**Background**

Fire brigades and plant operators need eyes, a gas reading and a hand inside damaged buildings before people go in. We want a small tracked disaster response robot with an arm and gripper. It is carried to the entrance, then steered by radio from pictures alone. It meets stairs, rubble and standing water.

**Goals**

- Climb stairs of up to 40 degrees with 180 mm risers, and get over 200 mm blocks.
- Drive at 0.9 m/s or more on level ground.
- Lift 1 kg at 500 mm from the arm's shoulder, and hold objects up to 70 mm across.
- Show the operator the way ahead, the ground where the arm works and the object in the gripper.
- Run for 2 hours at an average of 110 W from a 25.2 V supply.
- Allow batteries to be changed on site without opening the sealed body.
- Let a bystander stop it by hand. Stopped or without power, it must stay put on a 40 degree slope.

**Constraints**

- Mass: 21 kg.
- It must pass a 550 mm gap and turn on the spot on a 750 mm stair landing.
- Protection: IP67.
- Dropping off a block puts up to 2.5 kN on one end of one track, anywhere across its width.
- It carries the brigade's own four-gas detector: 44 x 122 x 29 mm, about 170 g, with two M3 threads 60 mm apart in its back. The detector has its own cell and radio.
- Volume: 20 a year. This is a premium product, but tooling has to pay for itself over that number.
- Processes and suppliers are open.

**Design reasoning**

**What the stairs ask**

At 40 degrees with 180 mm risers, the nosings lie 180 / sin 40 = 280 mm apart. To rest on two of them at all times, the robot needs 560 mm of straight belt. I size the drives for 25 kg, payload included.

**Short tracks and a pair of flippers**

One long fixed track is simplest. With 160 mm high belts it would be 720 mm long, and at 350 mm wide it sweeps an 800 mm circle, too large for the landing. So the main tracks have 270 mm between axles, and two flippers on the rear axle add 306 mm. Stretched out, they give 576 mm of run. Folded forward, they leave a turning circle of about 680 mm.

Flippers at both ends would climb either way round. They need a second shaft and drive, though, and one pair with its shaft already weighs 4.3 kg.

**Two motors in a narrow hull**

Each track has a 42 mm, 150 W gearmotor, 102 mm long, lying crosswise. End to end, with 19 mm each for bracket and gears, the motors need 242 mm. The hull is 124 mm wide inside, so the robot would grow from 478 to nearly 600 mm and miss the gap. Instead one motor lies 24.5 mm below the axles and the other as far above, with 7 mm between them. A 34:40 spur stage reaches each axle.

On the stairs a track pulls 25 x 9.81 x sin 40 / 2 = 79 N. At 68.8 mm pitch radius that is 5.4 Nm, and the slide shoes add about 1.0 at a friction of 0.15. The drive gives 0.2 Nm x 50.6 x 0.7 = 7 Nm. At 140 rpm and 432 mm of belt a turn, it runs at 1.0 m/s.

**Belts, wheels and the drop**

The rubber belts have lugs, an aramid cord ply and cloth-faced teeth. Each main wheel is two acetal halves on an aluminium hub, and the belt's guide rib runs between them. Axle, gears and motor slide together 3 mm each way to tension the belt, so the gears keep their mesh.

The drive axle is 7075 aluminium in two NJ 204 roller bearings. The sliding axle unit is short, so they stand only 28 mm apart, and a 2.5 kN blow at the belt's outer edge lies 74 mm outside the outer one. It bends the 20 mm journal with 185 Nm / 785 mm³ = 236 MPa and the keyed 18 mm hub seat with 122.5 / 450 = 272, where the alloy yields at about 500. It loads the outer bearing with 2.5 x 102 / 28 = 9.1 kN and the inner one with 2.5 x 74 / 28 = 6.6. Ball bearings of type 6004 have a static rating of 5 kN and could dent; the rollers have 22.

Between the wheels, two acetal shoes carry the bottom run. Half the blow in the middle of a shoe's 115 mm span bends its 16 x 20 mm section with 34 MPa. All of it on one shoe gives 67, about where acetal yields. Aluminium truss ribs lead the load into the hull.

**Lifting on the flippers**

Half the weight on the flipper tips asks 25 x 9.81 / 2 x 0.306 = 37.5 Nm. A 60 W gearmotor with 855:1 in all is rated at 40. One 16 mm steel shaft turns both flippers. A motor for each would let them move separately, but costs another 750 g and more room in the hull. A friction limiter slips at 50 Nm, and an encoder behind it still reads the true angle. At 60 degrees down, with the hull level, the flippers raise the rear axle 306 x sin 60 = 265 mm above their tip axles.

**One joint module, used three times**

The grip point lies 578 mm from the shoulder. The payload takes 5.7 Nm there, and the arm's own 3.3 kg, centred about 235 mm out, takes 7.6. The flipper's gearmotor without its spur stage gives about 13 Nm, which leaves no margin, and it has no hollow for cables.

I choose a hollow size 17 strain wave reducer, 120:1, with a frameless motor: 0.3 x 120 x 0.7 = 25 Nm. Yaw and elbow use the same module. The elbow needs only about 5 Nm, so this costs mass, but it keeps one set of parts. Each link is clamped in a limiter that slips at 4250 N x 0.3 x 2 x 19.5 mm = 50 Nm.

**Wrist and gripper**

At the wrist, 1 kg at 178 mm takes 1.7 Nm and the hand about 0.5, against 3 rated. A self-locking servo drives two geared fingers. Their V notches close round objects of 35 to 80 mm, the thickest only if short, and the tips pinch smaller ones. The hand also rolls endlessly.

**A sealed hull with the packs outside**

Packs inside the hull would mean breaking its seal at every change. The track loops have room, so a 25.2 V, 5 Ah pack sits in each, behind a hatch with two screws, and plugs into a sealed socket in the hull wall.

The hull is welded from pocketed 10 mm 6061 side plates, two deck bars and a rolled 2.5 mm 5052 belly. A casting would need patterns for 20 hulls a year. The rim is faced after welding, and 18 screws pull the deck lid down on a rubber gasket.

**Cameras, stop and cables**

A sensor box on a stand looks ahead, a camera at the elbow looks down at the working ground, and one on the hand sees the fingertips. The detector sits beside the shoulder. A red button on the sensor box opens two relays in series and drops the enable line of the track and flipper drivers, so the spring-applied brakes close. Braking energy goes into a 2.7 ohm resistor: 32.2² / 2.7 = 384 W.

Arm cables run through the hollow joints, with slip rings at yaw, shoulder and elbow. At the wrist the lead is coiled three times round the servo, so it winds rather than twists.

**Making twenty a year**

Sheet parts are laser cut; thick plates, links, motor brackets and shoes are milled; hubs, axles and wheels are turned. The sensor box, switch hood and battery sleeves are printed in ASA. Gears are hobbed from 42CrMo4. The belts need moulds, because lugs, teeth and rib are our own, and the flipper covers are vacuum formed. Motors, reducers, bearings, seals, drivers, cameras and packs are bought.

**Assembly and service**

The flipper shaft is threaded through its limiter inside the hull, then the stub axles go on. The nested track motors enter together, followed by axles, electronics, tracks and flippers. Deck and boom are wired on the bench. Each deck lead is at least 430 mm long and lies in one loop, so with its ties open the deck can be laid aside with everything plugged in.

**Check against the brief**

The changes asked for below aren't yet in the model that follows. Every miss holds up its release, the mass only until it is down to 21 kg or the brigade has accepted the rest.

- Mass, 21 kg: missed. The pieces add up to about 24 kg. Flippers and identical arm modules are where I would save first. The elbow must get a smaller module, at the price of a second set of parts, and the flippers must be lightened; the saving, less what the drop adds below, has to be worked out. If the robot still exceeds 21 kg, would the brigade accept the rest?
- 550 mm gap: met, 478 mm over the flipper covers' screws.
- 750 mm landing: met, about 680 mm with flippers forward and boom upright.
- Stairs: belt length is met. Torque comes to 6.4 of 7 Nm before losses in belts and seals, so it is to be tested, as are balance and grip.
- 200 mm blocks: to be tested. The 265 mm of lift holds only with the hull level, its other end already on the block.
- Speed: met, 1.0 m/s against 0.9.
- 1 kg at 500 mm: met at 578 mm, with 13.3 of 25 Nm at the shoulder and 2.2 of 3 at the wrist.
- 70 mm objects: met for short round ones, up to 80. Long 70 mm bars are missed: seated, their axis lies 45 mm from the finger shafts, and the gears there need 35 + 12.4. The notches must move outward. The grip on flat-sided ones is to be tested.
- Views: to be tested.
- Two hours: met, 252 Wh / 110 W = 2.3 h, with the flippers in use throughout. Packs aged below 220 / 252 = 87% must be replaced.
- Battery change: met while the packs hold charge, but flippers folded forward cover the hatches. At 15% charge the controller only warns, and it parks them upright when the operator asks for it on level ground. Parked unasked on stairs, they would leave 270 mm of belt run on nosings 280 mm apart, and the robot could fall. Packs that run flat with the flippers forward must first be revived through the charging socket, so without a charger on site the change is missed. Whether hands can push the flippers clear against their limiter, 50 / 0.306 = 163 N, is to be tested; else they need a release.
- Stop and hold: to be tested on the slope. The hand's roll has no brake and gives way; it needs a servo with one, unless the brigade agrees to that.
- IP67: to be tested. Hull, packs, sensor box, joint modules and junction board are sealed; other hollows in the arm may flood, and the only electrical parts there are jacketed leads and sealed plugs. How the limiters slip when wet is also to be tested.
- 2.5 kN drop: missed beside the middle of the belt, front and rear. There one acetal wheel half takes the whole blow, though it is sized for half. Rim and web of every wheel half must be worked out for the whole 2.5 kN, which adds mass. The track shoes must be strengthened for it too.
- Gas detector: met, its holder has room for 44 x 122 x 29 mm and two M3 screws 60 mm apart.
- Cost: not costed. Whether belt moulds and cover forms pay for themselves over 20 a year stays open until they are quoted.

Two more weak spots remain. The arm can strike the robot in some poses, so the controller blocks them. After its limiter slips, the wrist has to be zeroed against a pin.

design.py (build123d, millimetres) builds the pieces and their assembly, and ends with product, the parts list, where each made piece names the folder of its shop programs. Its other words: bodies: what moves as one, the first standing still; joins: how the copies of a body hold; joints: a tree, each at 0 in the pose drawn; couples: gears, screws, belts and cables; cables: drawn only; order: each copy with the way it comes from, and how far; show: about six seconds of the product at work; yearly: how many are made in a year; spec: the ratings, loads, sizes and flows of such a product; drives: what moves each axis; tools: tool points with their payload. Part 1 of 5:

FILE: design.py
"""Tracked disaster response robot: two main tracks, two flippers, a sensor box and a five-axis arm with a gripper."""
import math
from collections import defaultdict
from functools import cache

from build123d import *


# ---------------------------------------------------------------- Pose (degrees)
FLIPPER_ANGLE, YAW_ANGLE = 11, 38  # flippers above level; arm from straight aft toward +x
BOOM_ANGLE, FOREARM_ANGLE, HAND_ANGLE = 49, -76, -69  # above level

# ---------------------------------------------------------------- Standard parts and fits
PITCHES = {2.5: 0.45, 3: 0.5, 4: 0.7, 5: 0.8, 6: 1, 8: 1.25, 12: 1.5, 16: 1.5}
CLEAR = {2.5: 2.9, 3: 3.4, 4: 4.5, 5: 5.5, 6: 6.6, 8: 9}
COUNTERBORE = {2.5: 5, 3: 6, 4: 8, 5: 9.5}
CLINCH_HOLE, STANDOFF_HOLE, INSERT_HOLE = 5.4, 4.2, 4
PRESS, BOND, CLOSE, SLIP, LEAD = 0.03, 0.03, 0.02, 0.05, 0.5  # interference, gap for retaining compound, close and running clearance, lead-in chamfer
SEAT = 0.01  # on a bearing's seat in metal: tight on the ring that turns, loose on a journal that stands
CORD, GROOVE_DEPTH, GROOVE_W, GROOVE_Z = 2, 1.5, 2.65, 6.8  # O-rings: 25% squeeze, 79% fill
FOAM_T, FOAM_GAP, COLLAR_D = 3, 2, 7  # closed-cell gaskets, squeezed by a third until the collars round the screws meet
BEARINGS = {"NJ204": (20, 47, 14, 29), "6905": (25, 42, 9, 30), "6805": (25, 37, 7, 28.8), "6802": (15, 24, 5, 17.9), "6801": (12, 21, 5, 14.9)}  # bore, outside, width, inner ring

# ---------------------------------------------------------------- Tracks (x stations count from the hull's middle)
AXLE_Z = 80  # also the radius over the lugs
BELT_PITCH, WHEEL_GROOVES = 18, 24
PITCH_R = BELT_PITCH * WHEEL_GROOVES / math.tau
PLY_T, PLY_DEPTH, PLY_EDGE, NOSE_W = 0.6, 1.2, 1, 1.2  # the cord ply lies on the pitch line, stretched over the noses of the mould's drum
FACING_T = 0.3  # PTFE-treated nylon cloth on the teeth, which slides on the acetal shoes with a friction of 0.1 to 0.15
WHEEL_R = PITCH_R - PLY_DEPTH
WHEELBASE, FLIPPER_L = 15 * BELT_PITCH, 17 * BELT_PITCH
FRONT_Y, REAR_Y = -WHEELBASE / 2, WHEELBASE / 2
BELT_T, LUG_ROOT, LUG_TOP, SHORT_LUG = 3, 10.5, 5.5, 32
TOOTH_R, TOOTH_H, TOOTH_PLAY, RIB_W = 5, 3.5, 0.25, 7
BELT_X, BELT_W = 75, 100
FACING_W = (BELT_W - RIB_W - 1) / 2  # each side of the guide rib
HUB_FLANGE_D, HUB_FLANGE_T, HUB_D, WHEEL_PCD, FLANGE_HOLE_D, NOTCH_W, NOTCH_PCD, HUB_HOLE_D, HUB_HOLE_PCD = 82, 8, 60, 72, 8, 11, 74, 12, 45
TRACK_X = BELT_X + BELT_W / 2
HALF_W, WEB_T, RIM_BORE, WEB_HOLE_D, WEB_HOLE_PCD = 36, 3, 123, 26, 95
HALF_BORE, CONE_D, CONE_H, KEY_HOLE_D = 124, 86, 14, 6  # the web of a wheel half rises at 45 degrees to the middle of its rim
DISC_D, DISC_H, DISC_T, DISC_FLAT_D, DISC_LIP_D, DISC_LIP_T, DISC_BACK_D, DISH_R = 152, 17, 3, 32, 136, 6.5, 124, 220
CAP_D, CAP_SLEEVE_D, CAP_T = 28, 22, 1.5
DISC_X = 168

# ---------------------------------------------------------------- Hull
HULL_X, SIDE_T, HULL_R, RIM, BELLY_T = 72, 10, 62, 4, 2.5
INNER_X, TOP_Z = HULL_X - SIDE_T, AXLE_Z + HULL_R
TAIL_R = 54
TAIL_Y = REAR_Y + TAIL_R - RIM
BAR_W, BAR_T, BAR_SCREW_X = 16, 12, 36
LID_T, GASKET_T, GASKET_GROOVE = 5, 2.5, 1.9  # 24% squeeze, with the lid's edge hard on the rim
GASKET_BAND, GROOVE_BAND = (0.5, -5), (2.8, -6.5)  # outer and inner edge, from the line of the screws
DECK_Z = TOP_Z + LID_T
BAR_YS = (FRONT_Y + BAR_W / 2, TAIL_Y - BAR_W / 2)
RIM_YS = [BAR_YS[0], *range(-75, 126, 50), BAR_YS[1]]
LID_SCREWS = [(s * x, y) for s in (1, -1) for x, ys in ((HULL_X - SIDE_T / 2, RIM_YS), (BAR_SCREW_X, BAR_YS)) for y in ys]
RIM_THREAD = 8.1
SIDE_WEB, SIDE_BORDER, SIDE_TOP, POCKET_R = 2, 6, 13, 5.5
SIDE_RIBS = [(-200, -110, -62, 62), (-23, -11, -62, 62), (-32, -11, -62, -29), (16, 28, -62, -29), (38, 53, -21, 21),
             (119, 151, -62, 62), (-17, 200, -7, 7)]  # y from, to; height from, to; the last two cross behind the stub axle
SOCKET_PAD_D, SLIDE_WALL = 26, 4
RIM_STOCK = 1  # faced off the rim of the welded hull
HANDLE_Y, HANDLE_SPAN, HANDLE_H, HANDLE_BAR = 37, 96, 35, 10  # over the centre of mass
LID_WEB, LID_POCKETS = 2.5, [(0, HANDLE_Y - 20, 112, 22), (0, HANDLE_Y + 20, 112, 22), (-42, -36, 28, 72), (42, -52, 28, 52), (44, -99, 24, 34), (0, -12, 44, 22)]  # x, y, width, length
GLAND_AT, VENT_AT = (42, -12), (-42, -88)

# ---------------------------------------------------------------- Drives in the hull
MODULE, GEAR_W, TRACK_GEAR_W, GEAR_X, BACKLASH, GEAR_RECESS_D = 1.5, 12, 9, 49, 0.1, 70
TRACK_TEETH, FLIPPER_TEETH = (34, 40), (18, 54)  # pinion, gear
TRACK_CENTRES, FLIPPER_CENTRES = MODULE * sum(TRACK_TEETH) / 2, MODULE * sum(FLIPPER_TEETH) / 2
MOTOR_RISE = 24.5  # one track motor lies below the axles, the other above
MOTOR_ANGLE = math.degrees(math.asin(MOTOR_RISE / TRACK_CENTRES))
TRACK_MOTOR_Y, FLIPPER_MOTOR_Y = FRONT_Y + TRACK_CENTRES * math.cos(math.radians(MOTOR_ANGLE)), REAR_Y - FLIPPER_CENTRES
TRACK_MOTOR_AT = (TRACK_MOTOR_Y - FRONT_Y, -MOTOR_RISE)
MOTOR_X, MOTOR_D, MOTOR_L, MOTOR_SHAFT_D, MOTOR_PILOT_D, MOTOR_PCD, MOTOR_PLUG = 43, 42, 102, 12, 22, 35, 78
TRACK_HEAD_L, FLIPPER_HEAD_L = 46, 68  # planetary heads of two and of four stages
BRACKET_R, BRACKET_T, FOOT_FROM, FOOT_TO, FOOT_W = 24, 5, 29, 44, 42
FOOT_SCREWS, FOOT_DOWELS, DOWEL_D = [(36, v) for v in (-6.5, 6.5)], [(36, v) for v in (-16, 16)], 4
HOUSING_PILOT_D, HOUSING_PILOT_L, HOUSING_FLANGE_D, HOUSING_PCD, HOUSING_D, HOUSING_L, FLANGE_T = 66, 2.5, 100, 78, 53, 54, 5
# Axle, gears and motor of a track slide as one in the side plate: 3 each way lets out or takes up 6 of belt. A draw screw in the nose sets them, and four screws clamp them
DRIVE_TRAVEL, SLIDE_FLOOR, SLIDE_T, SLIDE_RING_D, CLAMP_ANGLE, LEG_D, BRACKET_WINDOW = 6, 4, 5.5, 88, 67.5, 14, (56, 28)
DRAW_Z = SLIDE_FLOOR + SLIDE_T / 2
BEARING_XS, AXLE_SEAL = (66, 94), (25, 35, 7)  # the seal runs on a hardened sleeve, which is the hub's shoulder too
AXLE_END_D, AXLE_COLLAR_D, AXLE_FROM, GEAR_SEAT_X, HUB_X, HUB_RECESS_D, HUB_BOSS_D, GEAR_HUB_D = 18, 25, 49.5, 65.5, 120.5, 26, 30, 30
SLEEVE_X = BEARING_XS[1] + BEARINGS["NJ204"][2]
AXLE_KEYS = {"Gear key": (57.5, 12), "Hub key": (144, 36)}  # middle and length; DIN 6885, 6 x 6
KEYWAYS = {12: (4, 2.5, 1.8), 16: (5, 3, 2.3), 18: (6, 3.5, 2.8)}  # DIN 6885 by shaft: width, depth in the shaft, depth in the hub
STUB_PILOT_D, STUB_FLANGE_D, STUB_PCD, STUB_SHOULDER_D, STUB_END_X, STUB_BORE = 32, 60, 46, 29, 187, 18
IDLER_X, IDLER_BEARING_XS, IDLER_LIP_D, ROOT_PCD, IDLER_NECK_D, IDLER_HEAD_L = 84, (86, 173), 39, 51, 46.5, 14
SHAFT_D, SHAFT_SEAL, HUB_SEAL, BUSH_L, BUSH_FLANGE = 16, (16, 24, 5), (25, 32, 4), 15, (24, 1)  # the bushes lie between the two seals
CLUTCH_KEY_X, END_KEY_X, SHAFT_KEY_L, CLUTCH_NOSE, CLUTCH_NOSE_D = 49, 201, 22, 8, 23
END_FLOAT = 0.3  # between each flipper hub and its thrust bush
STEADY_D, STEADY_T, STEADY_PCD, STEADY_BUSH = 47, 3, 40, (20, 22, 10)
ENCODER_D, ENCODER_T, ENCODER_SCREWS = 44, 8, [(-6, 38), (6, 38)]

# ---------------------------------------------------------------- Battery pods inside the track loops
POD_Y, POD_Z, POD_DEPTH, LIP_V = -17, 76, 101, 39
TRUSS_Y, TRUSS_T, TRUSS_H, TRUSS_BAR, TRUSS_POST_H = 57.5, 10, 80, 8, 70  # two ribs a side carry the shoes; their heights count from the backs of the shoes
TRUSS_LUGS, TRUSS_SCREWS, TRUSS_DOWEL, TRUSS_PLATE_SCREWS = (-13, 99), (-7, 86), 94, (5, 64)
SHOE_L, SHOE_W, SHOE_RAMP, SHOE_WEAR, SHOE_SCREW, SHOE_LANE = 170, 16, (20, 6), 5.4, 54, 32  # ramp: length, height; the screws' heads lie 3 under the face
SHOE_T, TRACK_SHOE_T, TRACK_SHOE_SUNK, SHOE_Z = 8, 20, 11, round(AXLE_Z - WHEEL_R + TOOTH_H + 0.1, 1)
TRUSS_Z = SHOE_Z + TRACK_SHOE_T
BATTERY, BATTERY_R, BATTERY_SCREW_U = (66, 60, 96), 17, 16
PACK_PLAY, PACK_WALL, PACK_EAR = 0.5, 1.5, (12, 3)  # the sleeve that leads a pack to its socket
SOCKET_CUSHION = (9, 12)  # the socket floats 0.75 each way in this rubber, more than the pack can move in its sleeve
SKIRT_T, SKIRT_TOP, SKIRT_FOOT, SKIRT_L, SKIRT_GAP = 2, 58, -52, 180, 2.5  # its foot stands 12 behind the faces of the shoes
HATCH, HATCH_R, HATCH_EDGE = (74, 94, 9), 34, 5
PINCH, PINCH_V = (30, 16, 6), 17  # two pockets for finger and thumb

# ---------------------------------------------------------------- Flippers
FLIPPER_X, FLIPPER_WHEEL_W, GUIDE_T, GUIDE_D = 188, 12.5, 2.5, 144
FLIPPER_BELT_X, FLIPPER_BELT_W = 191, 38
FLIPPER_FACING_W = FLIPPER_BELT_W - 2 * PLY_EDGE  # rubber covers the cut edges of the cloth
PLATE_X, PLATE_T, PLATE_ROOT_R, PLATE_TIP_R, TIP_TRAVEL = 201, 12, 28, 15, 8  # between the inner and the outer wheels
PLATE_WINDOWS, POST_W = [(30, 107, 28), (119, 187, 24), (199, 284, 21)], 8  # from, to, width
FLIPPER_HUB_D, FLIPPER_SKIRT_D, FLIPPER_FLANGE_D, FLIPPER_FLANGE_T, FLIPPER_PCD = 28, 36, 52, 7, 42
WHEEL_BOSS_D, WHEEL_LIP_D, WHEEL_CLIP, WHEEL_GAP, WHEEL_SHOULDER = 56, 34, (38.2, 0.9), 0.5, 3  # clip: the groove of a light spiral ring for a 37 bore; gap and shoulder from the plate
CUP_D, CUP_L, CUP_FLANGE_T, CUP_PCD, INSERT_DEPTH = 41, 11, 2.5, 48, 6.5
TIP_AXLE_D, TIP_FLATS, TIP_HEAD_T, JACK_L = 12, 10, 3, 70
TIP_FLOAT = 0.2  # end room of each tip bearing; bearing, spacer and cap together scatter by 0.12 at worst
OUTER_H, OUTER_FLAT_D, OUTER_FLAT_Z, OUTER_STEPS = 22.5, 44, 11, [(WHEEL_BOSS_D, 8.5), (70, 10.5), (96, 13.5), (108, 15)]  # the steps under the dish, diameter and height
COVER_X, COVER_T, COVER_RISE, COVER_L, COVER_TOP, COVER_BROW, COVER_WAIST, COVER_FOOT, COVER_FOOT_L = 229, 2, 6, 236, 88, 62, -6, -48, 148
COVER_HOLLOW = [(0, 56, 58, -3), (5, 14, 46, 28)]  # rim and floor: depth, half width, top, point
COVER_SCREW_U = 40  # on the rungs of the flipper plate
COVER_SCREWS = [(u, v) for u in (-COVER_SCREW_U, COVER_SCREW_U) for v in (0, 20)]
POST_FOOT_L, POST_FOOT_H = SHOE_SCREW - COVER_SCREW_U + POST_W, 25  # a post's foot reaches to the rung and takes the cover's upper screw

# ---------------------------------------------------------------- Arm joint module: z = 0 is the face it is screwed to
JOINT_RATIO, REDUCER_D, REDUCER_L, REDUCER_PILOT_D, REDUCER_PCD, MOUNT_T = 120, 62, 26, 44, 55, 5
OUTPUT_Z, OUTPUT_PCD, OUTPUT_PILOT_D = 2.5, 33, 14
CAN_D, CAN_FLANGE_T, CAN_END_Z, CAN_SPIGOT_D, CAN_SPIGOT_L, CAN_LIP_D, CAP_END_Z, CAP_WALL = 48, 5, -54, 45, 4, 21, -79, 2
CAP_CORD, CAP_RING_Z, SOCKET_SEAL_D = 1, -52.2, 11  # the O-ring in the cap, and the flat seal round the driver's socket
STATOR_D, STATOR_Z, STATOR_L, MAGNET_D, ROTOR_BEARING_Z = 44, -45, 16, 26, -52
ROTOR_BORE, ROTOR_SEAT_D, ROTOR_COLLAR_D, WAVE_BORE, WAVE_Z, WAVE_L, ROTOR_END_Z = 9, 17, 20, 14, -22, 7, -66
NOSE_BEARING_Z, ROTOR_FLOAT, BRAKE_FLATS, BRAKE_BORE = -11, 0.2, 13, 17
SENSOR_RING_D, MOTOR_RING = 16, (12, 2)  # both encoder rings pass through the driver and the brake
TUBE_D, TUBE_WALL, TUBE_END_Z, TUBE_TOP_Z, TUBE_GLAND_D = 8, 0.5, -75, 11, 11
TUBE_LEAD_L, TUBE_LEAD_ANGLE, TUBE_NOSE_R, TUBE_BLEND_R = 1, 15, 0.1, 1  # the rounded lead-in that opens the O-ring, to ISO 3601-2, twice as long as the squeeze
TUBE_SEAT_Z = TUBE_END_Z + TUBE_LEAD_L
HEAD_Z, HEAD_D, HEAD_PCD, HEAD_SLOT, HEAD_SLOT_Z = 4.7, 19.6, 14, 5, 16  # the tube's head, which is screwed to the cover of the next link
BRAKE_L, CAP_PCD, DRIVER_Z, SOCKET_R, SOCKET_D, PLUG_Z, PLUG_TAIL = 9, 32, -69, 15.5, 8, -87, 31.5
WIRE_R, WIRE_HOLE, PHASE_ANGLE, BRAKE_ANGLE, TERMINAL_Z = 19, 4, 120, 240, -64.5  # the leads of stator and brake run to terminals on the driver
CAPSULE_D, CAPSULE_Z, CAPSULE_END_Z, CAPSULE_STUB_Z, CAPSULE_GROMMET = 12.5, -76, -94, -68, (11.9, 15, 18)  # the slip ring at the tube's end, so that no cable is twisted
TRUNK_TURNS = {"yaw": -30, "shoulder": 35, "elbow": 30}  # where its plug points, from the driver's plug
PLUG_RISE = CAP_END_Z - PLUG_Z
# Friction limiter: hub flange, lining, link, lining, pressure ring, disc spring, ring nut. 4250 N x 0.3 x 2 faces x 19.5 mm: it slips at 50 Nm
LIMITER_D, BARREL_D, NECK_D, LINING_T, WEB, RING_T, SPRING_H, NUT_T = 50, 25, 42, 1.5, 4, 2.5, 2.5, 5
WRIST_LIMITER_D, WRIST_BARREL_D, WRIST_SPRING_H = 28, 14, 1.3  # 950 N x 0.3 x 2 faces x 10.6 mm: it slips at 6 Nm
FLUTES = {BARREL_D: (6.5, 26.5), WRIST_BARREL_D: (4.4, 15.2)}  # four in each barrel, diameter and pitch circle; 25 Nm press the ring's lobes with 100 MPa
FLUTE_Z = 2 * LINING_T + WEB - 0.5
LIMITER_Z = 8.5  # the hub's friction face
BARREL_L = 2 * LINING_T + WEB + RING_T + SPRING_H + NUT_T + 0.5
WRIST_BARREL_L = BARREL_L - SPRING_H + WRIST_SPRING_H
BARREL_THREAD = 8
LINK_Z, LINK_H, LINK_WALL, THIN_WALL, LINK_COVER_T, LINK_EDGE = 6, 27, 5, 3, 1.5, 3  # a link's back face, its depth, and its wall at and between the screws
LINK_FLOOR, THIN_FLOOR = LIMITER_Z + LINING_T + WEB - LINK_Z, 2.5

# ---------------------------------------------------------------- Arm
YAW_Y, BASE_D, BASE_FLANGE_D, BASE_PCD, BASE_BORE, BASE_H = 120, 69, 100, 88, 64, 38
BASE_PILOT_D, BASE_PILOT_L, BASE_RING_Z = 72, 5.5, -2.8
SHOULDER_H, BOOM_W = 77, 25  # above the yaw module's face; the boom's modules stand this far beside the yaw axis
TURRET_R, TURRET_BORE, CABLE_WAY = 35, 54, 8
TURRET_SCREWS = [(u, v) for u in (-24, 24) for v in (6, 19)]
TURRET_DOWELS, DRAIN_D = [(-14, 13), (14, 13)], 3
TURRET_LID_SCREWS = [(-30, -22), (30, -22), (0, 31)]
UPRIGHT_L, UPRIGHT_H = SHOULDER_H - LINK_Z, 33  # deep enough for the forearm to pass behind the detector holder
BOOM_L, BOOM_R, BOOM_DEPTH, BOOM_KNEE, BOOM_THROAT = 250, 35, 24, (148, 126, 100), (157, 42, 20)  # corners: along, across, radius
PLUG_AT, PLUG_D, PLUG_T, PLUG_THREAD = (134, 60), 32, 2.5, 24
BAY_SCREW_R, BAY_ANGLES, BAY_SPREAD, BOOM_GASKET_T, BOOM_GASKET_GAP, BOOM_GASKET_HOLE = 34.5, (27, 146), 40, 1.5, 1.2, 2.7  # a cross wall beside each module closes the junction board's bay
BOOM_LUG_R, BOOM_LUG_H, BOOM_LUG_BLEND, BOOM_LUG_SPREAD = 3, 10, 6.5, 35  # lugs for the cover's screws behind the shoulder and at both sides of the camera's ear
FLAT_SEAL_T, FLAT_SEAL_GAP, TRUNK_SOCKET = 1.2, 1, (11, 2.5)  # seals free and fitted; the flange of the socket in the upright
EYE_D, EYE_L, EYE_REACH, EYE_ANGLE = 34, 27, 54, 25
EYE_LOOK = -80  # from the boom's line: down at the hand and the ground before it
FOREARM_L, FOREARM_R, WRIST_R, FOREARM_KNEE, FOREARM_THROAT = 150, 32, 17, (62, 46, 25), (54, 10, 12)
SERVO_D, SERVO_SQUARE, SERVO_HOLES, SERVO_FLANGE_T, SERVO_FACE, SERVO_PCD, SERVO_OUTPUT_D, SERVO_PILOT_D = 27, 32, 25, 3, 6.5, 20, 24, 8
PITCH_SERVO_L, ROLL_SERVO_L, ROLL_SHAFT_D, ROLL_PIN = 64, 51, 10, (4, 30)
SLIP_RING = (20, 30, 14)  # rotor, stator, length
WRIST_STOP_AT, WRIST_STOP, WRIST_LEAD_AT = (122, 9), (5, 24), (122, -0.5)
COIL_R, COIL_ZS = 18, (-51, -65)  # three loose turns of the wrist's lead round its servo, which wind and unwind by a tenth
KNUCKLE_L, KNUCKLE_EDGE = 66, 4
PALM_X, PALM_L, PALM_W, PALM_T, PALM_SCREW, PALM_LEAD = 11, 8, 34, 42, 9, 8
CHEEK_T, CHEEK_HOLE_D, CHEEK_HOLE_PITCH, CHEEK_END_D = 3, 5, 9, 26
GRIP_MODULE, GRIP_PINION_TEETH, GRIP_TEETH, GRIP_GEAR_W, HEX, JOURNAL_D, GRIP_BUSH_D = 0.8, 15, 29, 6, 5, 4, 6
GRIP_CENTRES, PIVOT_X, GRIP_OFFSET, GRIP_RANGE = GRIP_MODULE * GRIP_TEETH, 67, 20, 39
FINGER_L, FINGER_W, FINGER_R, FINGER_TIP, FINGER_KNEE_T = 73, 20, 6, 4, 8
FINGER_NOTCH, PAD_L, TIP_PAD_L, PAD_T, PAD_FROM = (38, -12), 24, 12, 2, 5  # the notches close round 35 to 80 across, the tips pinch what is smaller
FINGER_LAND = GRIP_CENTRES / 2 - PAD_T - 0.1
GRIP_SERVO, GRIP_SERVO_SCREWS = (40, 20, 34), [(u, v) for v in (-6, 6) for u in (-2, -22)]
PINION_SPIGOT_D, PINION_BUSH_D = 8, 10
HAND_CAMERA, HAND_CAMERA_SCREWS, HAND_LEAD_AT, HAND_GROMMET = (22, 14, 14), ((-7, 0), (7, 0)), (44, 12.5), (2, 4, 6)
HAND_CAMERA_AT, HAND_CAMERA_TILT = (69, 17), 40  # along the hand and out from the cheek: the lens looks past the cheek's end at the pads
MOUNT_SHEET, MOUNT_FOOT = 1.5, (23, 54, -4)  # the camera's bracket; its foot: from, to, free edge
DETECTOR, DETECTOR_AT, DETECTOR_CAP_H, HOLDER_FLANGE = (44, 100, 26), (66, 32), 22, 28
DETECTOR_SCREWS = (-30, 30)

# ---------------------------------------------------------------- Sensor box and deck fittings
STAND_Y, BOX_Z = -50, 244
STAND_D, STAND_BORE, STAND_FLANGE_D, STAND_PCD, STAND_FLANGE_T, STAND_SPIGOT_D = 25, 20, 50, 40, 6, 30
BOX_PLAN, BOX_H, BOX_WALL, BOX_FLOOR, BOX_LID_T = [(66, -46), (101, -10), (101, 18), (91, 28)], 64, 3, 4, 4  # half of the outline
BOX_FRONT, BOX_BACK = BOX_PLAN[0][1], BOX_PLAN[-1][1]
BOX_CELLS, BOX_SILL = [(-50, -22, 5), (-18, 60, 24)], 9  # from, to, depth
BOX_BOSS_R, BOX_SCREWS = 6, [(-94, -7), (94, -7), (-88, 21), (88, 21), (0, 21), (-57, -39), (67, -37), (24, -17)]
BOX_LID_HOLE = 3.8  # for M3: the far holes of the printed lid and box scatter by 0.6 against each other
SPREADER, SPREADER_AT, SPREADER_TAB = (158, 36, 3), (1, 6), (38, 37)
WINDOW_AT, WINDOW, WINDOW_T = (-36, 40), (18, 36), 1.5
CAMERA_AT, CAMERA = (WINDOW_AT[0], -24), (20, 20, 38)
COMPUTER_AT, COMPUTER, RADIO_AT, RADIO = (54, 6.5), (54, 36, 18), (-63, 8), (26, 24, 12)
STOP_AT, LINK_LEAD_AT = (55, -5), (70, 43)
GLAND_FOOT, GLAND_BEND_R, GLAND_NUT_L, GLAND_AIM = 2.5, 16.5, 12, 55  # the angled gland leads the green lead outward and down, clear of the turning detector holder
LENS_RISE, LENS_L, LENS_D = 8, 3.5, 13
HOOD_Y, HOOD, HOOD_R, HOOD_NOSE, HOOD_WALL = -112, (60, 64, 31), 10, 14, 3
HOOD_SCREWS, HOOD_PORTS, HOOD_PORT_D, HOOD_ROOM = [(u, v) for u in (-25, 25) for v in (-2, 24)], [(-7, -1), (7, 17)], 12, 36  # a socket spanner fits each nut
RACK_AT, RACK_ANGLE, RACK_T, RACK_BAR, RACK_POST, RACK_RISE = (-78, -138), 52, 3, (68, 18), (24, 56), 16
RACK_FOOT, RACK_FOOT_L, RACK_SCREWS, RACK_HOLE_D, RACK_PITCH = (28, 52), 18, [(38, -13), (47, -13)], 6, 10

# ---------------------------------------------------------------- Electronics
TRAY_Y, TRAY_Z, TRAY_L, TRAY_H, TRAY_T, TRAY_SCREWS = -2, 30, 72, 24, 2, [(-24, 15), (24, 15)]
SHIM = (64, 16, 1.5)  # one each side of the tray, filed to suit the welded hull
BRAKE_RESISTOR, BRAKE_OHMS, RESISTOR_Y, RESISTOR_BASE, RESISTOR_SCREWS = (25, 38, 12), 2.7, 44, 2.5, [(0, -15), (0, 15)]  # SOT-227, on the left side plate, which takes its heat
DRIVER, DRIVER_XS, DRIVER_SCREWS = (32, 50, 12), (-35, 0, 35), (-18, 18)
BOARD, BOARD_RISE, BOARD_HOLES = (110, 72, 1.6), 20, [(u, v) for u in (-50, 50) for v in (-31, 31)]
BOARD_PLUGS = {"battery right": (37, -32), "battery left": (-37, -32), "track right": (-37.5, 29.6), "track left": (37.5, 29.6), "arm": (-24, 29.6), "yaw": (-13, 29.6), "flipper": (0, 29.6),
               "stop": (13, -31.5), "switch": (22, -31.5), "charge": (-22, -31.5), "link": (33, -9), "encoder": (-47, 19.5), "resistor": (49.5, 21)}
TIES, TIE_BASE, TIE_BAND, TIE_BORE, TIE_DROP = [(x, LID_POCKETS[0][1]) for x in (-44, 0)], (19, 2), (4.8, 1.2), 13.5, 15.5  # in a pocket of the deck, away from the gears
# Height over the board's plug, height in the ties, corners: each of the deck's leads has 430 or more, so with the ties open the deck can be laid aside
DECK_LOOPS = {"link": (82, 125, (-44, -14), (-44, 78), (0, 78), (0, -50), (40, -56)), "stop": (96, 127.5, (-48.5, -40), (-48.5, 82), (4.5, 82), (4.5, 6), (38, -26)),
              "switch": (116, 126.5, (-39.5, -30), (-39.5, 74), (-4.5, 74), (-4.5, -30)), "charge": (132, 129.5, (-44, -14), (-44, 80), (0, 80), (0, -44)),
              "arm": (82, 133, (-10, 54), (-41.5, 54), (-41.5, -20), (-2.5, -20), (-2.5, 62), (-47, 88)), "yaw": (100, 133.5, (-28, 60), (-46.5, 60), (-46.5, -30), (2.5, -30), (2.5, 90))}
JUNCTION, JUNCTION_AT, JUNCTION_RISE, JUNCTION_HOLES, JUNCTION_LEVEL = (66, 36, 1.6), (134, 66), 10, [(-14, 13), (14, -13)], 5.5
JUNCTION_PLUGS = {"trunk": (-1, 6), "shoulder": (-1, -6), "camera": (1, 12), "elbow": (1, 0), "wrist": (1, -12)}  # right-angle headers: which end, and where across it
HEADER_PEG = (3, 4.6)  # Micro-Fit 3.0: the peg's hole, and how far it lies behind the mouth
YAW_TURN, ELBOW_TURN = -150, 120  # where the plugs of these modules point
GROMMET = (4.5, 7, 10)  # bore, panel hole, lips


# ================================================================ Features
def polar(radius, angle, about=(0, 0)):
    return about[0] + radius * math.cos(math.radians(angle)), about[1] + radius * math.sin(math.radians(angle))


def bolt_circle(diameter, count, start=0):
    return [polar(diameter / 2, start + 360 * k / count) for k in range(count)]


def shifted(spots, by):
    return [(u + by[0], v + by[1]) for u, v in spots]


def turn(*corners, mode=Mode.ADD):
    """Revolves a closed half section about z. A corner is (diameter, z) or (diameter, z, chamfer)."""
    spots, points = [Vector(c[0] / 2, c[1]) for c in corners], []
    for k, corner in enumerate(corners):
        beside = (spots[k - 1], spots[(k + 1) % len(spots)])
        points += [spots[k] + (other - spots[k]).normalized() * corner[2] for other in beside] if len(corner) > 2 else [spots[k]]
    with BuildSketch(Plane.XZ) as section:
        Polygon(*[(p.X, p.Y) for p in points], align=None)
    revolve(section.sketch, Axis.Z, mode=mode)


def sleeve(bore, outside, start, end, edge=None):
    """A plain ring, or a disc if the bore is 0."""
    edges = (edge,) if edge else ()
    turn((bore, start), (outside, start, *edges), (outside, end, *edges), (bore, end))


def ring_groove(bore, middle, cord=CORD):
    """The corners, rising in z, of an O-ring's groove in a pilot for this bore."""
    depth, width = GROOVE_DEPTH * cord / CORD, GROOVE_W * cord / CORD
    floor, start, end = bore - 2 * depth, middle - width / 2, middle + width / 2
    return (bore - SLIP, start), (floor, start), (floor, end), (bore - SLIP, end)


def holes(spots, diameter, top, depth, plane=Plane.XY):
    """Round holes from the height top; a negative depth drills upward."""
    with BuildSketch(plane.offset(top)) as circles:
        with Locations(*spots):
            Circle(diameter / 2)
    extrude(circles.sketch, amount=-depth, mode=Mode.SUBTRACT)


def blind_threads(spots, size, top, depth, plane=Plane.XY):
    """Tapped holes, drilled three pitches deeper than the thread."""
    holes(spots, size, top, depth, plane)
    holes(spots, size - PITCHES[size], top, depth + math.copysign(3 * PITCHES[size], depth), plane)


def counterbored(spots, size, top, depth, sunk):
    holes(spots, CLEAR[size], top, depth)
    holes(spots, COUNTERBORE[size], top, sunk)


def countersinks(spots, inner, outer, top, way=1):
    """90 degree cones that open toward +z (way 1) or -z (way -1)."""
    with Locations(*[Pos(u, v, top) * Rot(90 - 90 * way, 0, 0) for u, v in spots]):
        Cone(inner / 2, outer / 2, (outer - inner) / 2, align=(Align.CENTER, Align.CENTER, Align.MAX), mode=Mode.SUBTRACT)


def countersunk(spots, size, top, depth):
    """For ISO 10642 heads."""
    holes(spots, CLEAR[size], top, depth)
    countersinks(spots, CLEAR[size], 2.24 * size, top)


def seat_bore(spots, diameter, top, depth, lead=0.3):
    """A pilot or bearing bore with a lead-in at its mouth."""
    holes(spots, diameter, top, depth)
    countersinks(spots, diameter, diameter + 2 * lead, top, math.copysign(1, depth))


def block(length, width, start, end, at=(0, 0), radius=0, mode=Mode.ADD, plane=Plane.XY):
    with BuildSketch(plane.offset(start)) as outline:
        with Locations(at):
            RectangleRounded(length, width, radius) if radius else Rectangle(length, width)
    extrude(outline.sketch, amount=end - start, mode=mode)


def slots(spots, travel, width, top, depth):
    """Long holes along x."""
    with BuildSketch(Plane.XY.offset(top)) as outlines:
        with Locations(*spots):
            SlotCenterToCenter(travel, width)
    extrude(outlines.sketch, amount=-depth, mode=Mode.SUBTRACT)


def collars(spots, start, way):
    """Stops for a foam gasket, each with the hole for an insert."""
    with BuildSketch(Plane.XY.offset(start)) as rounds:
        with Locations(*spots):
            Circle(COLLAR_D / 2)
    extrude(rounds.sketch, amount=way * FOAM_GAP)
    holes(spots, INSERT_HOLE, start + way * FOAM_GAP, way * 7)


def hub_keyway(shaft, start, end):
    width, _, depth = KEYWAYS[shaft]
    reach = shaft / 2 + depth
    block(reach, width, start, end, (reach / 2, 0), mode=Mode.SUBTRACT)


def shaft_keyway(shaft, middle, length):
    width, depth, _ = KEYWAYS[shaft]
    with BuildSketch(Plane.YZ.offset(shaft / 2 - depth)) as slot:
        with Locations((0, middle)):
            SlotOverall(length, width, rotation=90)
    extrude(slot.sketch, amount=width, mode=Mode.SUBTRACT)


def hexagon(flats, start, end, mode=Mode.ADD):
    with BuildSketch(Plane.XY.offset(start)) as outline:
        RegularPolygon(flats / 2, 6, major_radius=False)
    extrude(outline.sketch, amount=end - start, mode=mode)


def spur_teeth(module, teeth, width):
    """A 20 degree involute gear with a tooth on +x."""
    pressure, pitch_r = math.radians(20), module * teeth / 2
    base_r, root_r, tip_r = pitch_r * math.cos(pressure), pitch_r - 1.25 * module, pitch_r + module
    involute = lambda angle: math.tan(angle) - angle
    half = lambda r: math.degrees((math.pi * module / 2 - BACKLASH) / (2 * pitch_r) + involute(pressure) - involute(math.acos(min(base_r / r, 1))))
    low = max(base_r, root_r)
    step = 360 / teeth
    with BuildLine() as tooth:
        for way in (-1, 1):
            ThreePointArc(*[polar(r, way * half(r)) for r in (low, (low + tip_r) / 2, tip_r)])
            if root_r < low:
                Line(polar(root_r, way * half(low)), polar(low, way * half(low)))
        ThreePointArc(*[polar(tip_r, way * half(tip_r)) for way in (-1, 0, 1)])
        ThreePointArc(*[polar(root_r, angle) for angle in (half(low), step / 2, step - half(low))])
    outline = Wire([edge.rotate(Axis.Z, step * k) for k in range(teeth) for edge in tooth.edges()])
    extrude(Face(outline), amount=width, dir=(0, 0, 1))


def wheel_grooves(start, end):
    holes(bolt_circle(2 * (WHEEL_R - TOOTH_H + TOOTH_R), WHEEL_GROOVES), 2 * (TOOTH_R + TOOTH_PLAY), end, end - start)


def tangent(centre, radius, point, way):
    """Where the line from point touches the circle, on its left (way 1) or right (way -1) as seen from the centre."""
    du, dv = point[0] - centre[0], point[1] - centre[1]
    return polar(radius, math.degrees(math.atan2(dv, du) + way * math.acos(radius / math.hypot(du, dv))), centre)


def bent_outline(length, first_r, second_r, knee, throat):
    """A link between two bosses, with a rounded knee on its back and a rounded throat under it."""
    end = (length, 0)
    with BuildSketch() as outline:
        with BuildLine():
            back = tangent((0, 0), first_r, knee, 1), knee[:2], tangent(end, second_r, knee, -1)
            under = tangent((0, 0), first_r, throat, -1), throat[:2], tangent(end, second_r, throat, 1)
            FilletPolyline(*back, radius=knee[2])
            FilletPolyline(*under, radius=throat[2])
            ThreePointArc(back[0], (-first_r, 0), under[0])
            ThreePointArc(back[2], (length + second_r, 0), under[2])
        make_face()
    face = outline.sketch.face()
    return face if face.normal_at().Z > 0 else -face


def inset(face, by):
    inner = Face(face.outer_wire().offset_2d(-by))
    return inner if inner.normal_at().Z > 0 else -inner


def rounded(sketch, radius):
    """The sketch with every corner rounded that an end mill of this radius can't reach."""
    return [Face(face.outer_wire().offset_2d(-radius).offset_2d(radius)) for face in sketch.faces()]


def wall_screws(face, count, clear_of=()):
    """Evenly spaced places in the middle of a link's wall, less those within the circles (centre, radius)."""
    middle = inset(face, LINK_WALL / 2).outer_wire()
    spots = [middle.position_at((k + 0.5) / count) for k in range(count)]
    return [(round(p.X, 2), round(p.Y, 2)) for p in spots if all(math.dist((p.X, p.Y), centre) > radius for centre, radius in clear_of)]


def link_room(pocket, screws):
    """A link's hollow, with a boss left round each screw of its cover."""
    with BuildSketch() as room:
        add(pocket)
        with Locations(*screws):
            Circle(LINK_WALL / 2 + 0.5, mode=Mode.SUBTRACT)
    return rounded(room.sketch, POCKET_R)[0]


def thin_floor(face, level, to, bosses):
    """Takes a link's floor from level down to the height to, except under the bosses (centre, diameter)."""
    with BuildSketch() as between:
        add(inset(face, LINK_WALL + 1))
        for centre, diameter in bosses:
            with Locations(centre):
                Circle(diameter / 2, mode=Mode.SUBTRACT)
    with BuildSketch(Plane.XY.offset(level)) as floor:
        add(rounded(between.sketch, POCKET_R))
    extrude(floor.sketch, amount=to - level, dir=(0, 0, 1), mode=Mode.SUBTRACT)


def limiter_seat(at=(0, 0), outside=LIMITER_D, barrel=BARREL_D):
    """In a link whose back face is z = 0: the recess for the hub's flange and the bore that runs on its barrel."""
    holes([at], outside + 2, 0, WEB - LINK_FLOOR)
    seat_bore([at], barrel + 2 * SLIP, LINK_FLOOR, LINK_FLOOR)


# ================================================================ Hull
def hull_outline(back=0):
    """The hull from the side, about the height of the axles, set back from the side plates' edge."""
    nose, tail, top = HULL_R - back, TAIL_R - back, HULL_R - back
    with BuildSketch() as outline:
        with BuildLine():
            ThreePointArc((FRONT_Y, top), (FRONT_Y - nose, 0), (FRONT_Y, -nose))
            Line((FRONT_Y, -nose), (REAR_Y, -nose))
            RadiusArc((REAR_Y, -nose), (REAR_Y + tail, tail - nose), -tail)
            Polyline((REAR_Y + tail, tail - nose), (REAR_Y + tail, top), (FRONT_Y, top))
        make_face()
    return outline.sketch


def motor_feet(spots):
    """Places (y, height above the axles) of the flipper motor bracket's screws or dowels in the right side plate."""
    return [(FLIPPER_MOTOR_Y - u, v) for u, v in spots]


def truss_feet(*heights):
    return [(way * TRUSS_Y, TRUSS_Z + height - AXLE_Z) for way in (-1, 1) for height in heights]


TRAY_FIXINGS = shifted(TRAY_SCREWS, (TRAY_Y, TRAY_Z - AXLE_Z))
CLAMP_SCREWS = [polar(HOUSING_PCD / 2, way * angle) for way in (1, -1) for angle in (CLAMP_ANGLE, 180 - CLAMP_ANGLE)]
HATCH_SCREWS = [(0, -LIP_V), (0, LIP_V)]


def side_plate(side):
    """z = 0 is the inner face, y is up. The left plate is the right one mirrored, with holes for the encoder and the brake resistor in place of the flipper motor's."""
    pod, axle, steady, recess = (POD_Y, POD_Z - AXLE_Z), (FRONT_Y, 0), (FLIPPER_MOTOR_Y, 0), HOUSING_FLANGE_D + 0.5
    with BuildPart() as plate:
        extrude(hull_outline(), amount=SIDE_T, dir=(0, 0, 1))
        with BuildSketch(Plane.XY.offset(SIDE_WEB)) as pockets:
            add(inset(hull_outline().face(), SIDE_BORDER))
            for y0, y1, z0, z1 in SIDE_RIBS + [(FRONT_Y, TAIL_Y, HULL_R - SIDE_TOP, HULL_R)]:
                Polygon((y0, z0), (y1, z0), (y1, z1), (y0, z1), align=None, mode=Mode.SUBTRACT)
            with GridLocations(2 * TRUSS_Y, 0, 2, 1):
                Rectangle(TRUSS_T + 2, 2 * HULL_R, mode=Mode.SUBTRACT)
            with Locations(axle):
                SlotCenterToCenter(DRIVE_TRAVEL, recess + 2 * SLIDE_WALL, mode=Mode.SUBTRACT)
            for centre, diameter in [((REAR_Y, 0), STUB_FLANGE_D + 2), (pod, SOCKET_PAD_D)] + [(steady, STEADY_D + 2)] * (side > 0):
                with Locations(centre):
                    Circle(diameter / 2, mode=Mode.SUBTRACT)
        extrude(rounded(pockets.sketch, POCKET_R), amount=SIDE_T, dir=(0, 0, 1), mode=Mode.SUBTRACT)
        slots([axle], DRIVE_TRAVEL, recess, SIDE_T, SIDE_T - SLIDE_FLOOR)
        slots([axle], DRIVE_TRAVEL, HOUSING_PILOT_D + SLIP, SLIDE_FLOOR, SLIDE_FLOOR)
        slots(shifted(CLAMP_SCREWS, axle), DRIVE_TRAVEL, CLEAR[5], SLIDE_FLOOR, SLIDE_FLOOR)
        with BuildSketch(Plane.XY.offset(SLIDE_FLOOR)) as groove:
            with Locations(axle):
                Circle(SLIDE_RING_D / 2 + GROOVE_W)
                Circle(SLIDE_RING_D / 2, mode=Mode.SUBTRACT)
        extrude(groove.sketch, amount=-GROOVE_DEPTH, mode=Mode.SUBTRACT)
        holes([(0, DRAW_Z)], CLEAR[3], FRONT_Y, HULL_R + 1, Plane.YZ)
        seat_bore([(REAR_Y, 0)], STUB_PILOT_D, SIDE_T, SIDE_T, 1)
        holes(shifted(bolt_circle(STUB_PCD, 4, 45), (REAR_Y, 0)) + truss_feet(*TRUSS_SCREWS), 5, SIDE_T, SIDE_T)
        holes(truss_feet(TRUSS_DOWEL), DOWEL_D - PRESS, SIDE_T, SIDE_T)
        holes([pod], 16, SIDE_T, SIDE_T)  # M16 x 1.5 for the battery socket
        blind_threads(shifted(HATCH_SCREWS, pod), 4, SIDE_T, 6.1)
        counterbored(TRAY_FIXINGS, 4, SIDE_T, SIDE_T, 4.5)
        blind_threads([(y, SIDE_T / 2) for y in RIM_YS], 4, -HULL_R, -RIM_THREAD, Plane.XZ)
        if side > 0:
            seat_bore([steady], STUB_PILOT_D, SIDE_T, SIDE_T, 1)
            blind_threads(shifted(bolt_circle(STEADY_PCD, 4, 45), steady), 3, SIDE_T, 6)
            counterbored(motor_feet(FOOT_SCREWS), 5, SIDE_T, SIDE_T, 5.5)
            holes(motor_feet(FOOT_DOWELS), DOWEL_D - PRESS, SIDE_T, SIDE_T)
        else:
            counterbored(shifted(ENCODER_SCREWS, (REAR_Y, 0)), 3, SIDE_T, SIDE_T, 3.5)
            counterbored(shifted(RESISTOR_SCREWS, (RESISTOR_Y, 0)), 4, SIDE_T, SIDE_T, 4.5)
            mirror(about=Plane.YZ, mode=Mode.REPLACE)
    return plate.part


@cache
def make_side_plate_right():
    return side_plate(1)


@cache
def make_side_plate_left():
    return side_plate(-1)


@cache
def make_belly():
    """One sheet, rolled round the nose and the tail; z = 0 is its underside."""
    with BuildPart() as belly:
        with BuildSketch(Plane.YZ):
            with Locations((0, HULL_R - RIM)):
                add(hull_outline(RIM))
                add(hull_outline(RIM + BELLY_T), mode=Mode.SUBTRACT)
            with Locations((FRONT_Y, 2 * HULL_R - RIM - BAR_T)):
                Rectangle(2 * WHEELBASE, BAR_T, align=Align.MIN, mode=Mode.SUBTRACT)
        extrude(amount=INNER_X, both=True)
    return belly.part


@cache
def make_deck_bar():
    with BuildPart() as bar:
        block(2 * INNER_X, BAR_W, 0, BAR_T)
        blind_threads([(-BAR_SCREW_X, 0), (BAR_SCREW_X, 0)], 4, BAR_T, RIM_THREAD)
    return bar.part


DECK_L, DECK_MIDDLE = TAIL_Y - FRONT_Y, (0, (TAIL_Y + FRONT_Y) / 2)
HOOD_WAYS, HANDLE_SCREWS = shifted(HOOD_PORTS, (0, HOOD_Y)), [(-HANDLE_SPAN / 2, 0), (HANDLE_SPAN / 2, 0)]
RACK_FIXINGS = [polar(math.hypot(u, v), RACK_ANGLE + math.degrees(math.atan2(v, u)), RACK_AT) for u, v in RACK_SCREWS]


def rim_band(outer, inner):
    """A frame along the lid's screws."""
    width, length = 2 * HULL_X - SIDE_T, BAR_YS[1] - BAR_YS[0]
    with BuildSketch() as band:
        with Locations(DECK_MIDDLE):
            RectangleRounded(width + 2 * outer, length + 2 * outer, outer + 0.4)
            RectangleRounded(width + 2 * inner, length + 2 * inner, 1, mode=Mode.SUBTRACT)
    return band.sketch


@cache
def make_deck_gasket():
    """40 Shore A; it seals inside the screws."""
    with BuildPart() as gasket:
        extrude(rim_band(*GASKET_BAND), amount=GASKET_T)
        holes(LID_SCREWS, CLEAR[4], GASKET_T, GASKET_T)
    return gasket.part


@cache
def make_deck_lid():
    with BuildPart() as lid:
        block(2 * HULL_X, DECK_L, -LID_T, 0, DECK_MIDDLE, 3)
        holes(LID_SCREWS, CLEAR[4], 0, LID_T)
        for x, y, width, length in LID_POCKETS:
            block(width, length, -LID_T, -LID_WEB, (x, y), POCKET_R, Mode.SUBTRACT)
        extrude(rim_band(*GROOVE_BAND).moved(Pos(0, 0, -LID_T)), amount=GASKET_GROOVE, mode=Mode.SUBTRACT)
        seat_bore([(0, YAW_Y)], BASE_PILOT_D, 0, LID_T, 0.8)
        holes(shifted(bolt_circle(BASE_PCD, 6, 30), (0, YAW_Y)), 4, 0, LID_T)
        holes(shifted(bolt_circle(STAND_PCD, 4, 45), (0, STAND_Y)), CLEAR[4], 0, LID_T)
        holes([GLAND_AT, (0, STAND_Y), VENT_AT], 12, 0, LID_T)  # M12 x 1.5
        holes(shifted(HOOD_SCREWS, (0, HOOD_Y)), CLEAR[3], 0, LID_T)
        holes(HOOD_WAYS, GROMMET[1], 0, LID_T)
        holes(RACK_FIXINGS, 3, 0, LID_T)
        holes(shifted(HANDLE_SCREWS, (0, HANDLE_Y)), CLEAR[5], 0, LID_T)
    return lid.part

# ================================================================ Track drive
@cache
def make_motor_bracket():
    """For the flipper motor. z = 0 is the gearmotor's face; the foot stands on the side plate."""
    height = INNER_X - MOTOR_X
    with BuildPart() as bracket:
        with BuildSketch():
            with BuildLine():
                corners = [(FOOT_FROM, -FOOT_W / 2), (FOOT_TO, -FOOT_W / 2), (FOOT_TO, FOOT_W / 2), (FOOT_FROM, FOOT_W / 2)]
                ends = tangent((0, 0), BRACKET_R, corners[0], -1), tangent((0, 0), BRACKET_R, corners[-1], 1)
                Polyline(ends[0], *corners, ends[1])
                ThreePointArc(ends[1], (-BRACKET_R, 0), ends[0])
            make_face()
        extrude(amount=BRACKET_T)
        block(FOOT_TO - FOOT_FROM, FOOT_W, BRACKET_T, height, ((FOOT_FROM + FOOT_TO) / 2, 0))
        seat_bore([(0, 0)], MOTOR_PILOT_D, 0, -BRACKET_T)
        countersunk(bolt_circle(MOTOR_PCD, 4, 45), 4, BRACKET_T, BRACKET_T)
        blind_threads(FOOT_SCREWS, 5, height, 11)
        holes(FOOT_DOWELS, DOWEL_D + CLOSE, height, height)
    return bracket.part


@cache
def make_track_motor_bracket():
    """z = 0 is the gearmotor's face. Its four legs are centred on the axle housing's pilot, so the gears keep their mesh as the drive slides."""
    height, edge = INNER_X - MOTOR_X, LEG_D / 2 + 0.5
    wide, high = (size + edge for size in CLAMP_SCREWS[0])
    with BuildPart() as bracket:
        with BuildSketch():
            RectangleRounded(2 * wide, 2 * high, edge)
            with BuildLine():
                top, bottom = (0, MOTOR_RISE - 1), (CLAMP_SCREWS[0][0], -high)  # the tail of the other track's motor passes over this arm
                ends = tangent(TRACK_MOTOR_AT, BRACKET_R, top, -1), tangent(TRACK_MOTOR_AT, BRACKET_R, bottom, 1)
                Polyline(ends[0], top, bottom, ends[1])
                ThreePointArc(ends[1], polar(BRACKET_R, 0, TRACK_MOTOR_AT), ends[0])
            make_face()
            fillet([corner for corner in vertices() if abs(corner.X - wide) < 0.01 and abs(corner.Y) < MOTOR_RISE], 8)
            SlotOverall(*BRACKET_WINDOW, rotation=90, mode=Mode.SUBTRACT)
        extrude(amount=BRACKET_T, dir=(0, 0, 1))
        with BuildSketch(Plane.XY.offset(BRACKET_T)):
            with Locations(*CLAMP_SCREWS):
                Circle(LEG_D / 2)
            Circle(HOUSING_PILOT_D / 2, mode=Mode.SUBTRACT)
        extrude(amount=height - BRACKET_T)
        seat_bore([TRACK_MOTOR_AT], MOTOR_PILOT_D, 0, -BRACKET_T)
        countersunk(shifted(bolt_circle(MOTOR_PCD, 4, 45), TRACK_MOTOR_AT), 4, BRACKET_T, BRACKET_T)
        blind_threads(CLAMP_SCREWS, 5, height, 12)
    return bracket.part


@cache
def make_track_pinion():
    with BuildPart() as gear:
        spur_teeth(MODULE, TRACK_TEETH[0], TRACK_GEAR_W)
        seat_bore([(0, 0)], MOTOR_SHAFT_D, 0, -TRACK_GEAR_W)
        hub_keyway(MOTOR_SHAFT_D, 0, TRACK_GEAR_W)
        holes(bolt_circle(30, 6, 30), 11, TRACK_GEAR_W, TRACK_GEAR_W)
    return gear.part


@cache
def make_flipper_pinion():
    """Its spigot runs in the steady cap, which takes most of the 1300 N tooth load off the gearhead."""
    length = INNER_X + STEADY_BUSH[2] - 1 - GEAR_X
    with BuildPart() as gear:
        spur_teeth(MODULE, FLIPPER_TEETH[0], GEAR_W)
        turn((0, GEAR_W), (STEADY_BUSH[0] - SLIP, GEAR_W), (STEADY_BUSH[0] - SLIP, length, LEAD), (0, length))
        seat_bore([(0, 0)], MOTOR_SHAFT_D, 0, -length)
        hub_keyway(MOTOR_SHAFT_D, 0, length)
    return gear.part


@cache
def make_steady_cap():
    """z = 0 is flush with the inside of the hull."""
    _, seat, depth = STEADY_BUSH
    pilot, end = STUB_PILOT_D - SLIP, SIDE_T + STEADY_T
    with BuildPart() as cap:
        turn((seat, 0, 0.3), (pilot, 0, LEAD), *ring_groove(STUB_PILOT_D, GROOVE_Z), (pilot, SIDE_T), (STEADY_D, SIDE_T, LEAD), (STEADY_D, end, LEAD), (0, end), (0, depth), (seat, depth))
        holes(bolt_circle(STEADY_PCD, 4, 45), CLEAR[3], end, STEADY_T)
    return cap.part


@cache
def make_drive_gear():
    length = GEAR_SEAT_X - GEAR_X
    with BuildPart() as gear:
        spur_teeth(MODULE, TRACK_TEETH[1], TRACK_GEAR_W)
        turn((0, TRACK_GEAR_W), (GEAR_HUB_D, TRACK_GEAR_W), (GEAR_HUB_D, length, LEAD), (0, length))
        seat_bore([(0, 0)], AXLE_END_D, length, length)
        hub_keyway(AXLE_END_D, 0, length)
        holes(bolt_circle(41, 10), 10, TRACK_GEAR_W, TRACK_GEAR_W)
    return gear.part


@cache
def make_axle_housing():
    """z = 0 is flush with the inside of the hull. Seats for two NJ 204 bearings, whose inner rings have their ribs at the axle's collar, a DIN 472 circlip and a 25 x 35 x 7 seal; the flange slides on an O-ring."""
    _, seat, width, _ = BEARINGS["NJ204"]
    clip, shoulder, flange, pilot = BEARING_XS[0] - INNER_X, BEARING_XS[1] + width - INNER_X, SLIDE_FLOOR + SLIDE_T, HOUSING_PILOT_D - SLIP
    with BuildPart() as housing:
        turn((seat, -HOUSING_PILOT_L, LEAD), (pilot, -HOUSING_PILOT_L, LEAD), (pilot, SLIDE_FLOOR), (HOUSING_FLANGE_D, SLIDE_FLOOR, 0.3), (HOUSING_FLANGE_D, flange, 0.3),
             (HOUSING_D, flange), (HOUSING_D, HOUSING_L, LEAD), (AXLE_SEAL[1], HOUSING_L, LEAD), (AXLE_SEAL[1], shoulder), (seat, shoulder),
             (seat, clip), (seat + 2.5, clip), (seat + 2.5, clip - 1.85), (seat, clip - 1.85))
        holes(CLAMP_SCREWS, CLEAR[5], flange, SLIDE_T)
        blind_threads([(0, DRAW_Z)], 3, -HOUSING_FLANGE_D / 2, -11.5, Plane.YZ)
    return housing.part


AXLE_L = DISC_X - 0.5 - AXLE_FROM


@cache
def make_drive_axle():
    """A drop from a block, 2.5 kN at the belt's outer edge, bends its journal with 236 MPa."""
    bore, _, width, _ = BEARINGS["NJ204"]
    end, journal = AXLE_END_D - CLOSE, bore + SEAT
    gear, first, second, seal, hub = (x - AXLE_FROM for x in (GEAR_SEAT_X, BEARING_XS[0] + width, BEARING_XS[1], SLEEVE_X, HUB_X - 0.5))
    with BuildPart() as axle:
        turn((0, 0), (end, 0, LEAD), (end, gear), (journal, gear, 0.3), (journal, first), (AXLE_COLLAR_D, first), (AXLE_COLLAR_D, second), (journal, second),
             (journal, seal), (bore - BOND, seal + 1), (bore - BOND, hub, LEAD), (end, hub), (end, AXLE_L, LEAD), (0, AXLE_L))
        for middle, length in AXLE_KEYS.values():
            shaft_keyway(AXLE_END_D, middle - AXLE_FROM, length)
        blind_threads([(0, 0)], 6, 0, -16)
        blind_threads([(0, 0)], 6, AXLE_L, 16)
    return axle.part


@cache
def make_drive_hub():
    """z = 0 is the middle of the track; the seal's sleeve bears in the recess. Through the notches and the wheel halves a key reaches the clamp of the sliding drive."""
    start, end, half, pilot = HUB_X - TRACK_X, DISC_X - TRACK_X, HUB_FLANGE_T / 2, HUB_D - SLIP
    with BuildPart() as hub:
        turn((AXLE_END_D, start, 0.3), (HUB_RECESS_D, start), (HUB_RECESS_D, -half - WEB_T, LEAD), (pilot, -half - WEB_T, LEAD), (pilot, -half), (HUB_FLANGE_D, -half, LEAD),
             (HUB_FLANGE_D, half, LEAD), (pilot, half), (pilot, half + WEB_T, LEAD), (HUB_BOSS_D, half + WEB_T), (HUB_BOSS_D, end, LEAD), (AXLE_END_D, end, 0.3))
        hub_keyway(AXLE_END_D, start, end)
        holes(bolt_circle(WHEEL_PCD, 8), 5, half, HUB_FLANGE_T)
        with BuildSketch():
            with PolarLocations(HUB_FLANGE_D / 2, 8, 22.5):
                SlotCenterToCenter(HUB_FLANGE_D - NOTCH_PCD, NOTCH_W)
        extrude(amount=half, both=True, mode=Mode.SUBTRACT)
        holes(bolt_circle(HUB_HOLE_PCD, 8, 22.5), HUB_HOLE_D, half + WEB_T, HUB_FLANGE_T + 2 * WEB_T)
    return hub.part


@cache
def make_wheel_half():
    """Half of a 2.5 kN drop stresses web and rim with under 40 MPa, and the rim gives 2."""
    top = CONE_D + 2 * CONE_H
    with BuildPart() as wheel:
        turn((HUB_D, 0, LEAD), (CONE_D, 0), (top, CONE_H), (HALF_BORE, CONE_H), (HALF_BORE, 0), (2 * WHEEL_R, 0, LEAD), (2 * WHEEL_R, HALF_W, LEAD), (HALF_BORE, HALF_W, LEAD),
             (HALF_BORE, CONE_H + WEB_T), (top - 1, CONE_H + WEB_T), (CONE_D - 1, WEB_T), (HUB_D, WEB_T))
        wheel_grooves(0, HALF_W)
        holes(bolt_circle(WHEEL_PCD, 4), CLEAR[5], WEB_T, WEB_T)
        holes(bolt_circle(HOUSING_PCD, 8, 22.5), KEY_HOLE_D, WEB_T, WEB_T)
    return wheel.part


@cache
def make_stub_axle():
    """z = 0 is flush with the inside of the hull. It carries two 6905 bearings and a DIN 471 circlip; the flipper shaft runs inside it."""
    bore, _, width, _ = BEARINGS["6905"]
    journal, flange, pilot = bore - SEAT, SIDE_T + FLANGE_T, STUB_PILOT_D - SLIP
    shoulder, clip, end = IDLER_BEARING_XS[0] - INNER_X, IDLER_BEARING_XS[1] + width - INNER_X, STUB_END_X - INNER_X
    with BuildPart() as stub:
        turn((SHAFT_SEAL[1], 0, LEAD), (pilot, 0, LEAD), *ring_groove(STUB_PILOT_D, GROOVE_Z), (pilot, SIDE_T), (STUB_FLANGE_D, SIDE_T, LEAD), (STUB_FLANGE_D, flange, LEAD), (STUB_SHOULDER_D, flange),
             (STUB_SHOULDER_D, shoulder), (journal, shoulder), (journal, clip), (bore - 1.1, clip), (bore - 1.1, clip + 1.3), (journal, clip + 1.3), (journal, end, LEAD),
             (STUB_BORE, end, 0.3), (STUB_BORE, SHAFT_SEAL[2]), (SHAFT_SEAL[1], SHAFT_SEAL[2]))
        holes(bolt_circle(STUB_PCD, 4, 45), CLEAR[5], flange, FLANGE_T)
    return stub.part


@cache
def make_idler_hub():
    """z = 0 is the middle of the track."""
    seat, half, pilot = BEARINGS["6905"][1] - SEAT, HUB_FLANGE_T / 2, HUB_D - SLIP
    start, shoulder, end = IDLER_X - TRACK_X, IDLER_BEARING_XS[0] - TRACK_X, FLIPPER_X - TRACK_X
    with BuildPart() as hub:
        turn((IDLER_LIP_D, start), (IDLER_NECK_D, start, LEAD), (IDLER_NECK_D, -half - WEB_T), (pilot, -half - WEB_T, LEAD), (pilot, -half), (HUB_FLANGE_D, -half, LEAD),
             (HUB_FLANGE_D, half, LEAD), (pilot, half), (pilot, half + WEB_T), (IDLER_NECK_D, half + WEB_T), (IDLER_NECK_D, end - IDLER_HEAD_L), (pilot, end - IDLER_HEAD_L), (pilot, end, LEAD),
             (seat, end, LEAD), (seat, shoulder), (IDLER_LIP_D, shoulder))
        holes(bolt_circle(WHEEL_PCD, 8), 5, half, HUB_FLANGE_T)
        holes(bolt_circle(WHEEL_PCD - 1, 8, 22.5), FLANGE_HOLE_D, half, HUB_FLANGE_T)
        blind_threads(bolt_circle(ROOT_PCD, 4), 4, end, 10)
    return hub.part


@cache
def make_idler_spacer():
    _, seat, width, _ = BEARINGS["6905"]
    with BuildPart() as spacer:
        sleeve(IDLER_LIP_D, seat - 2 * SLIP, 0, IDLER_BEARING_XS[1] - IDLER_BEARING_XS[0] - width, 0.3)
    return spacer.part


def belt_stations(length, phase=0):
    """One place a pitch round the inside of a belt; y points outward."""
    arc, stations = math.pi * PITCH_R, []
    for k in range(round(2 * (length + arc) / BELT_PITCH)):
        back, run = divmod(k * BELT_PITCH + phase, length + arc)
        along = Pos(min(run, length) - length / 2, 0) * Rot(0, 0, -math.degrees(max(run - length, 0) / PITCH_R)) * Pos(0, WHEEL_R)
        stations.append(Rot(0, 0, 180 * back) * along)
    return stations
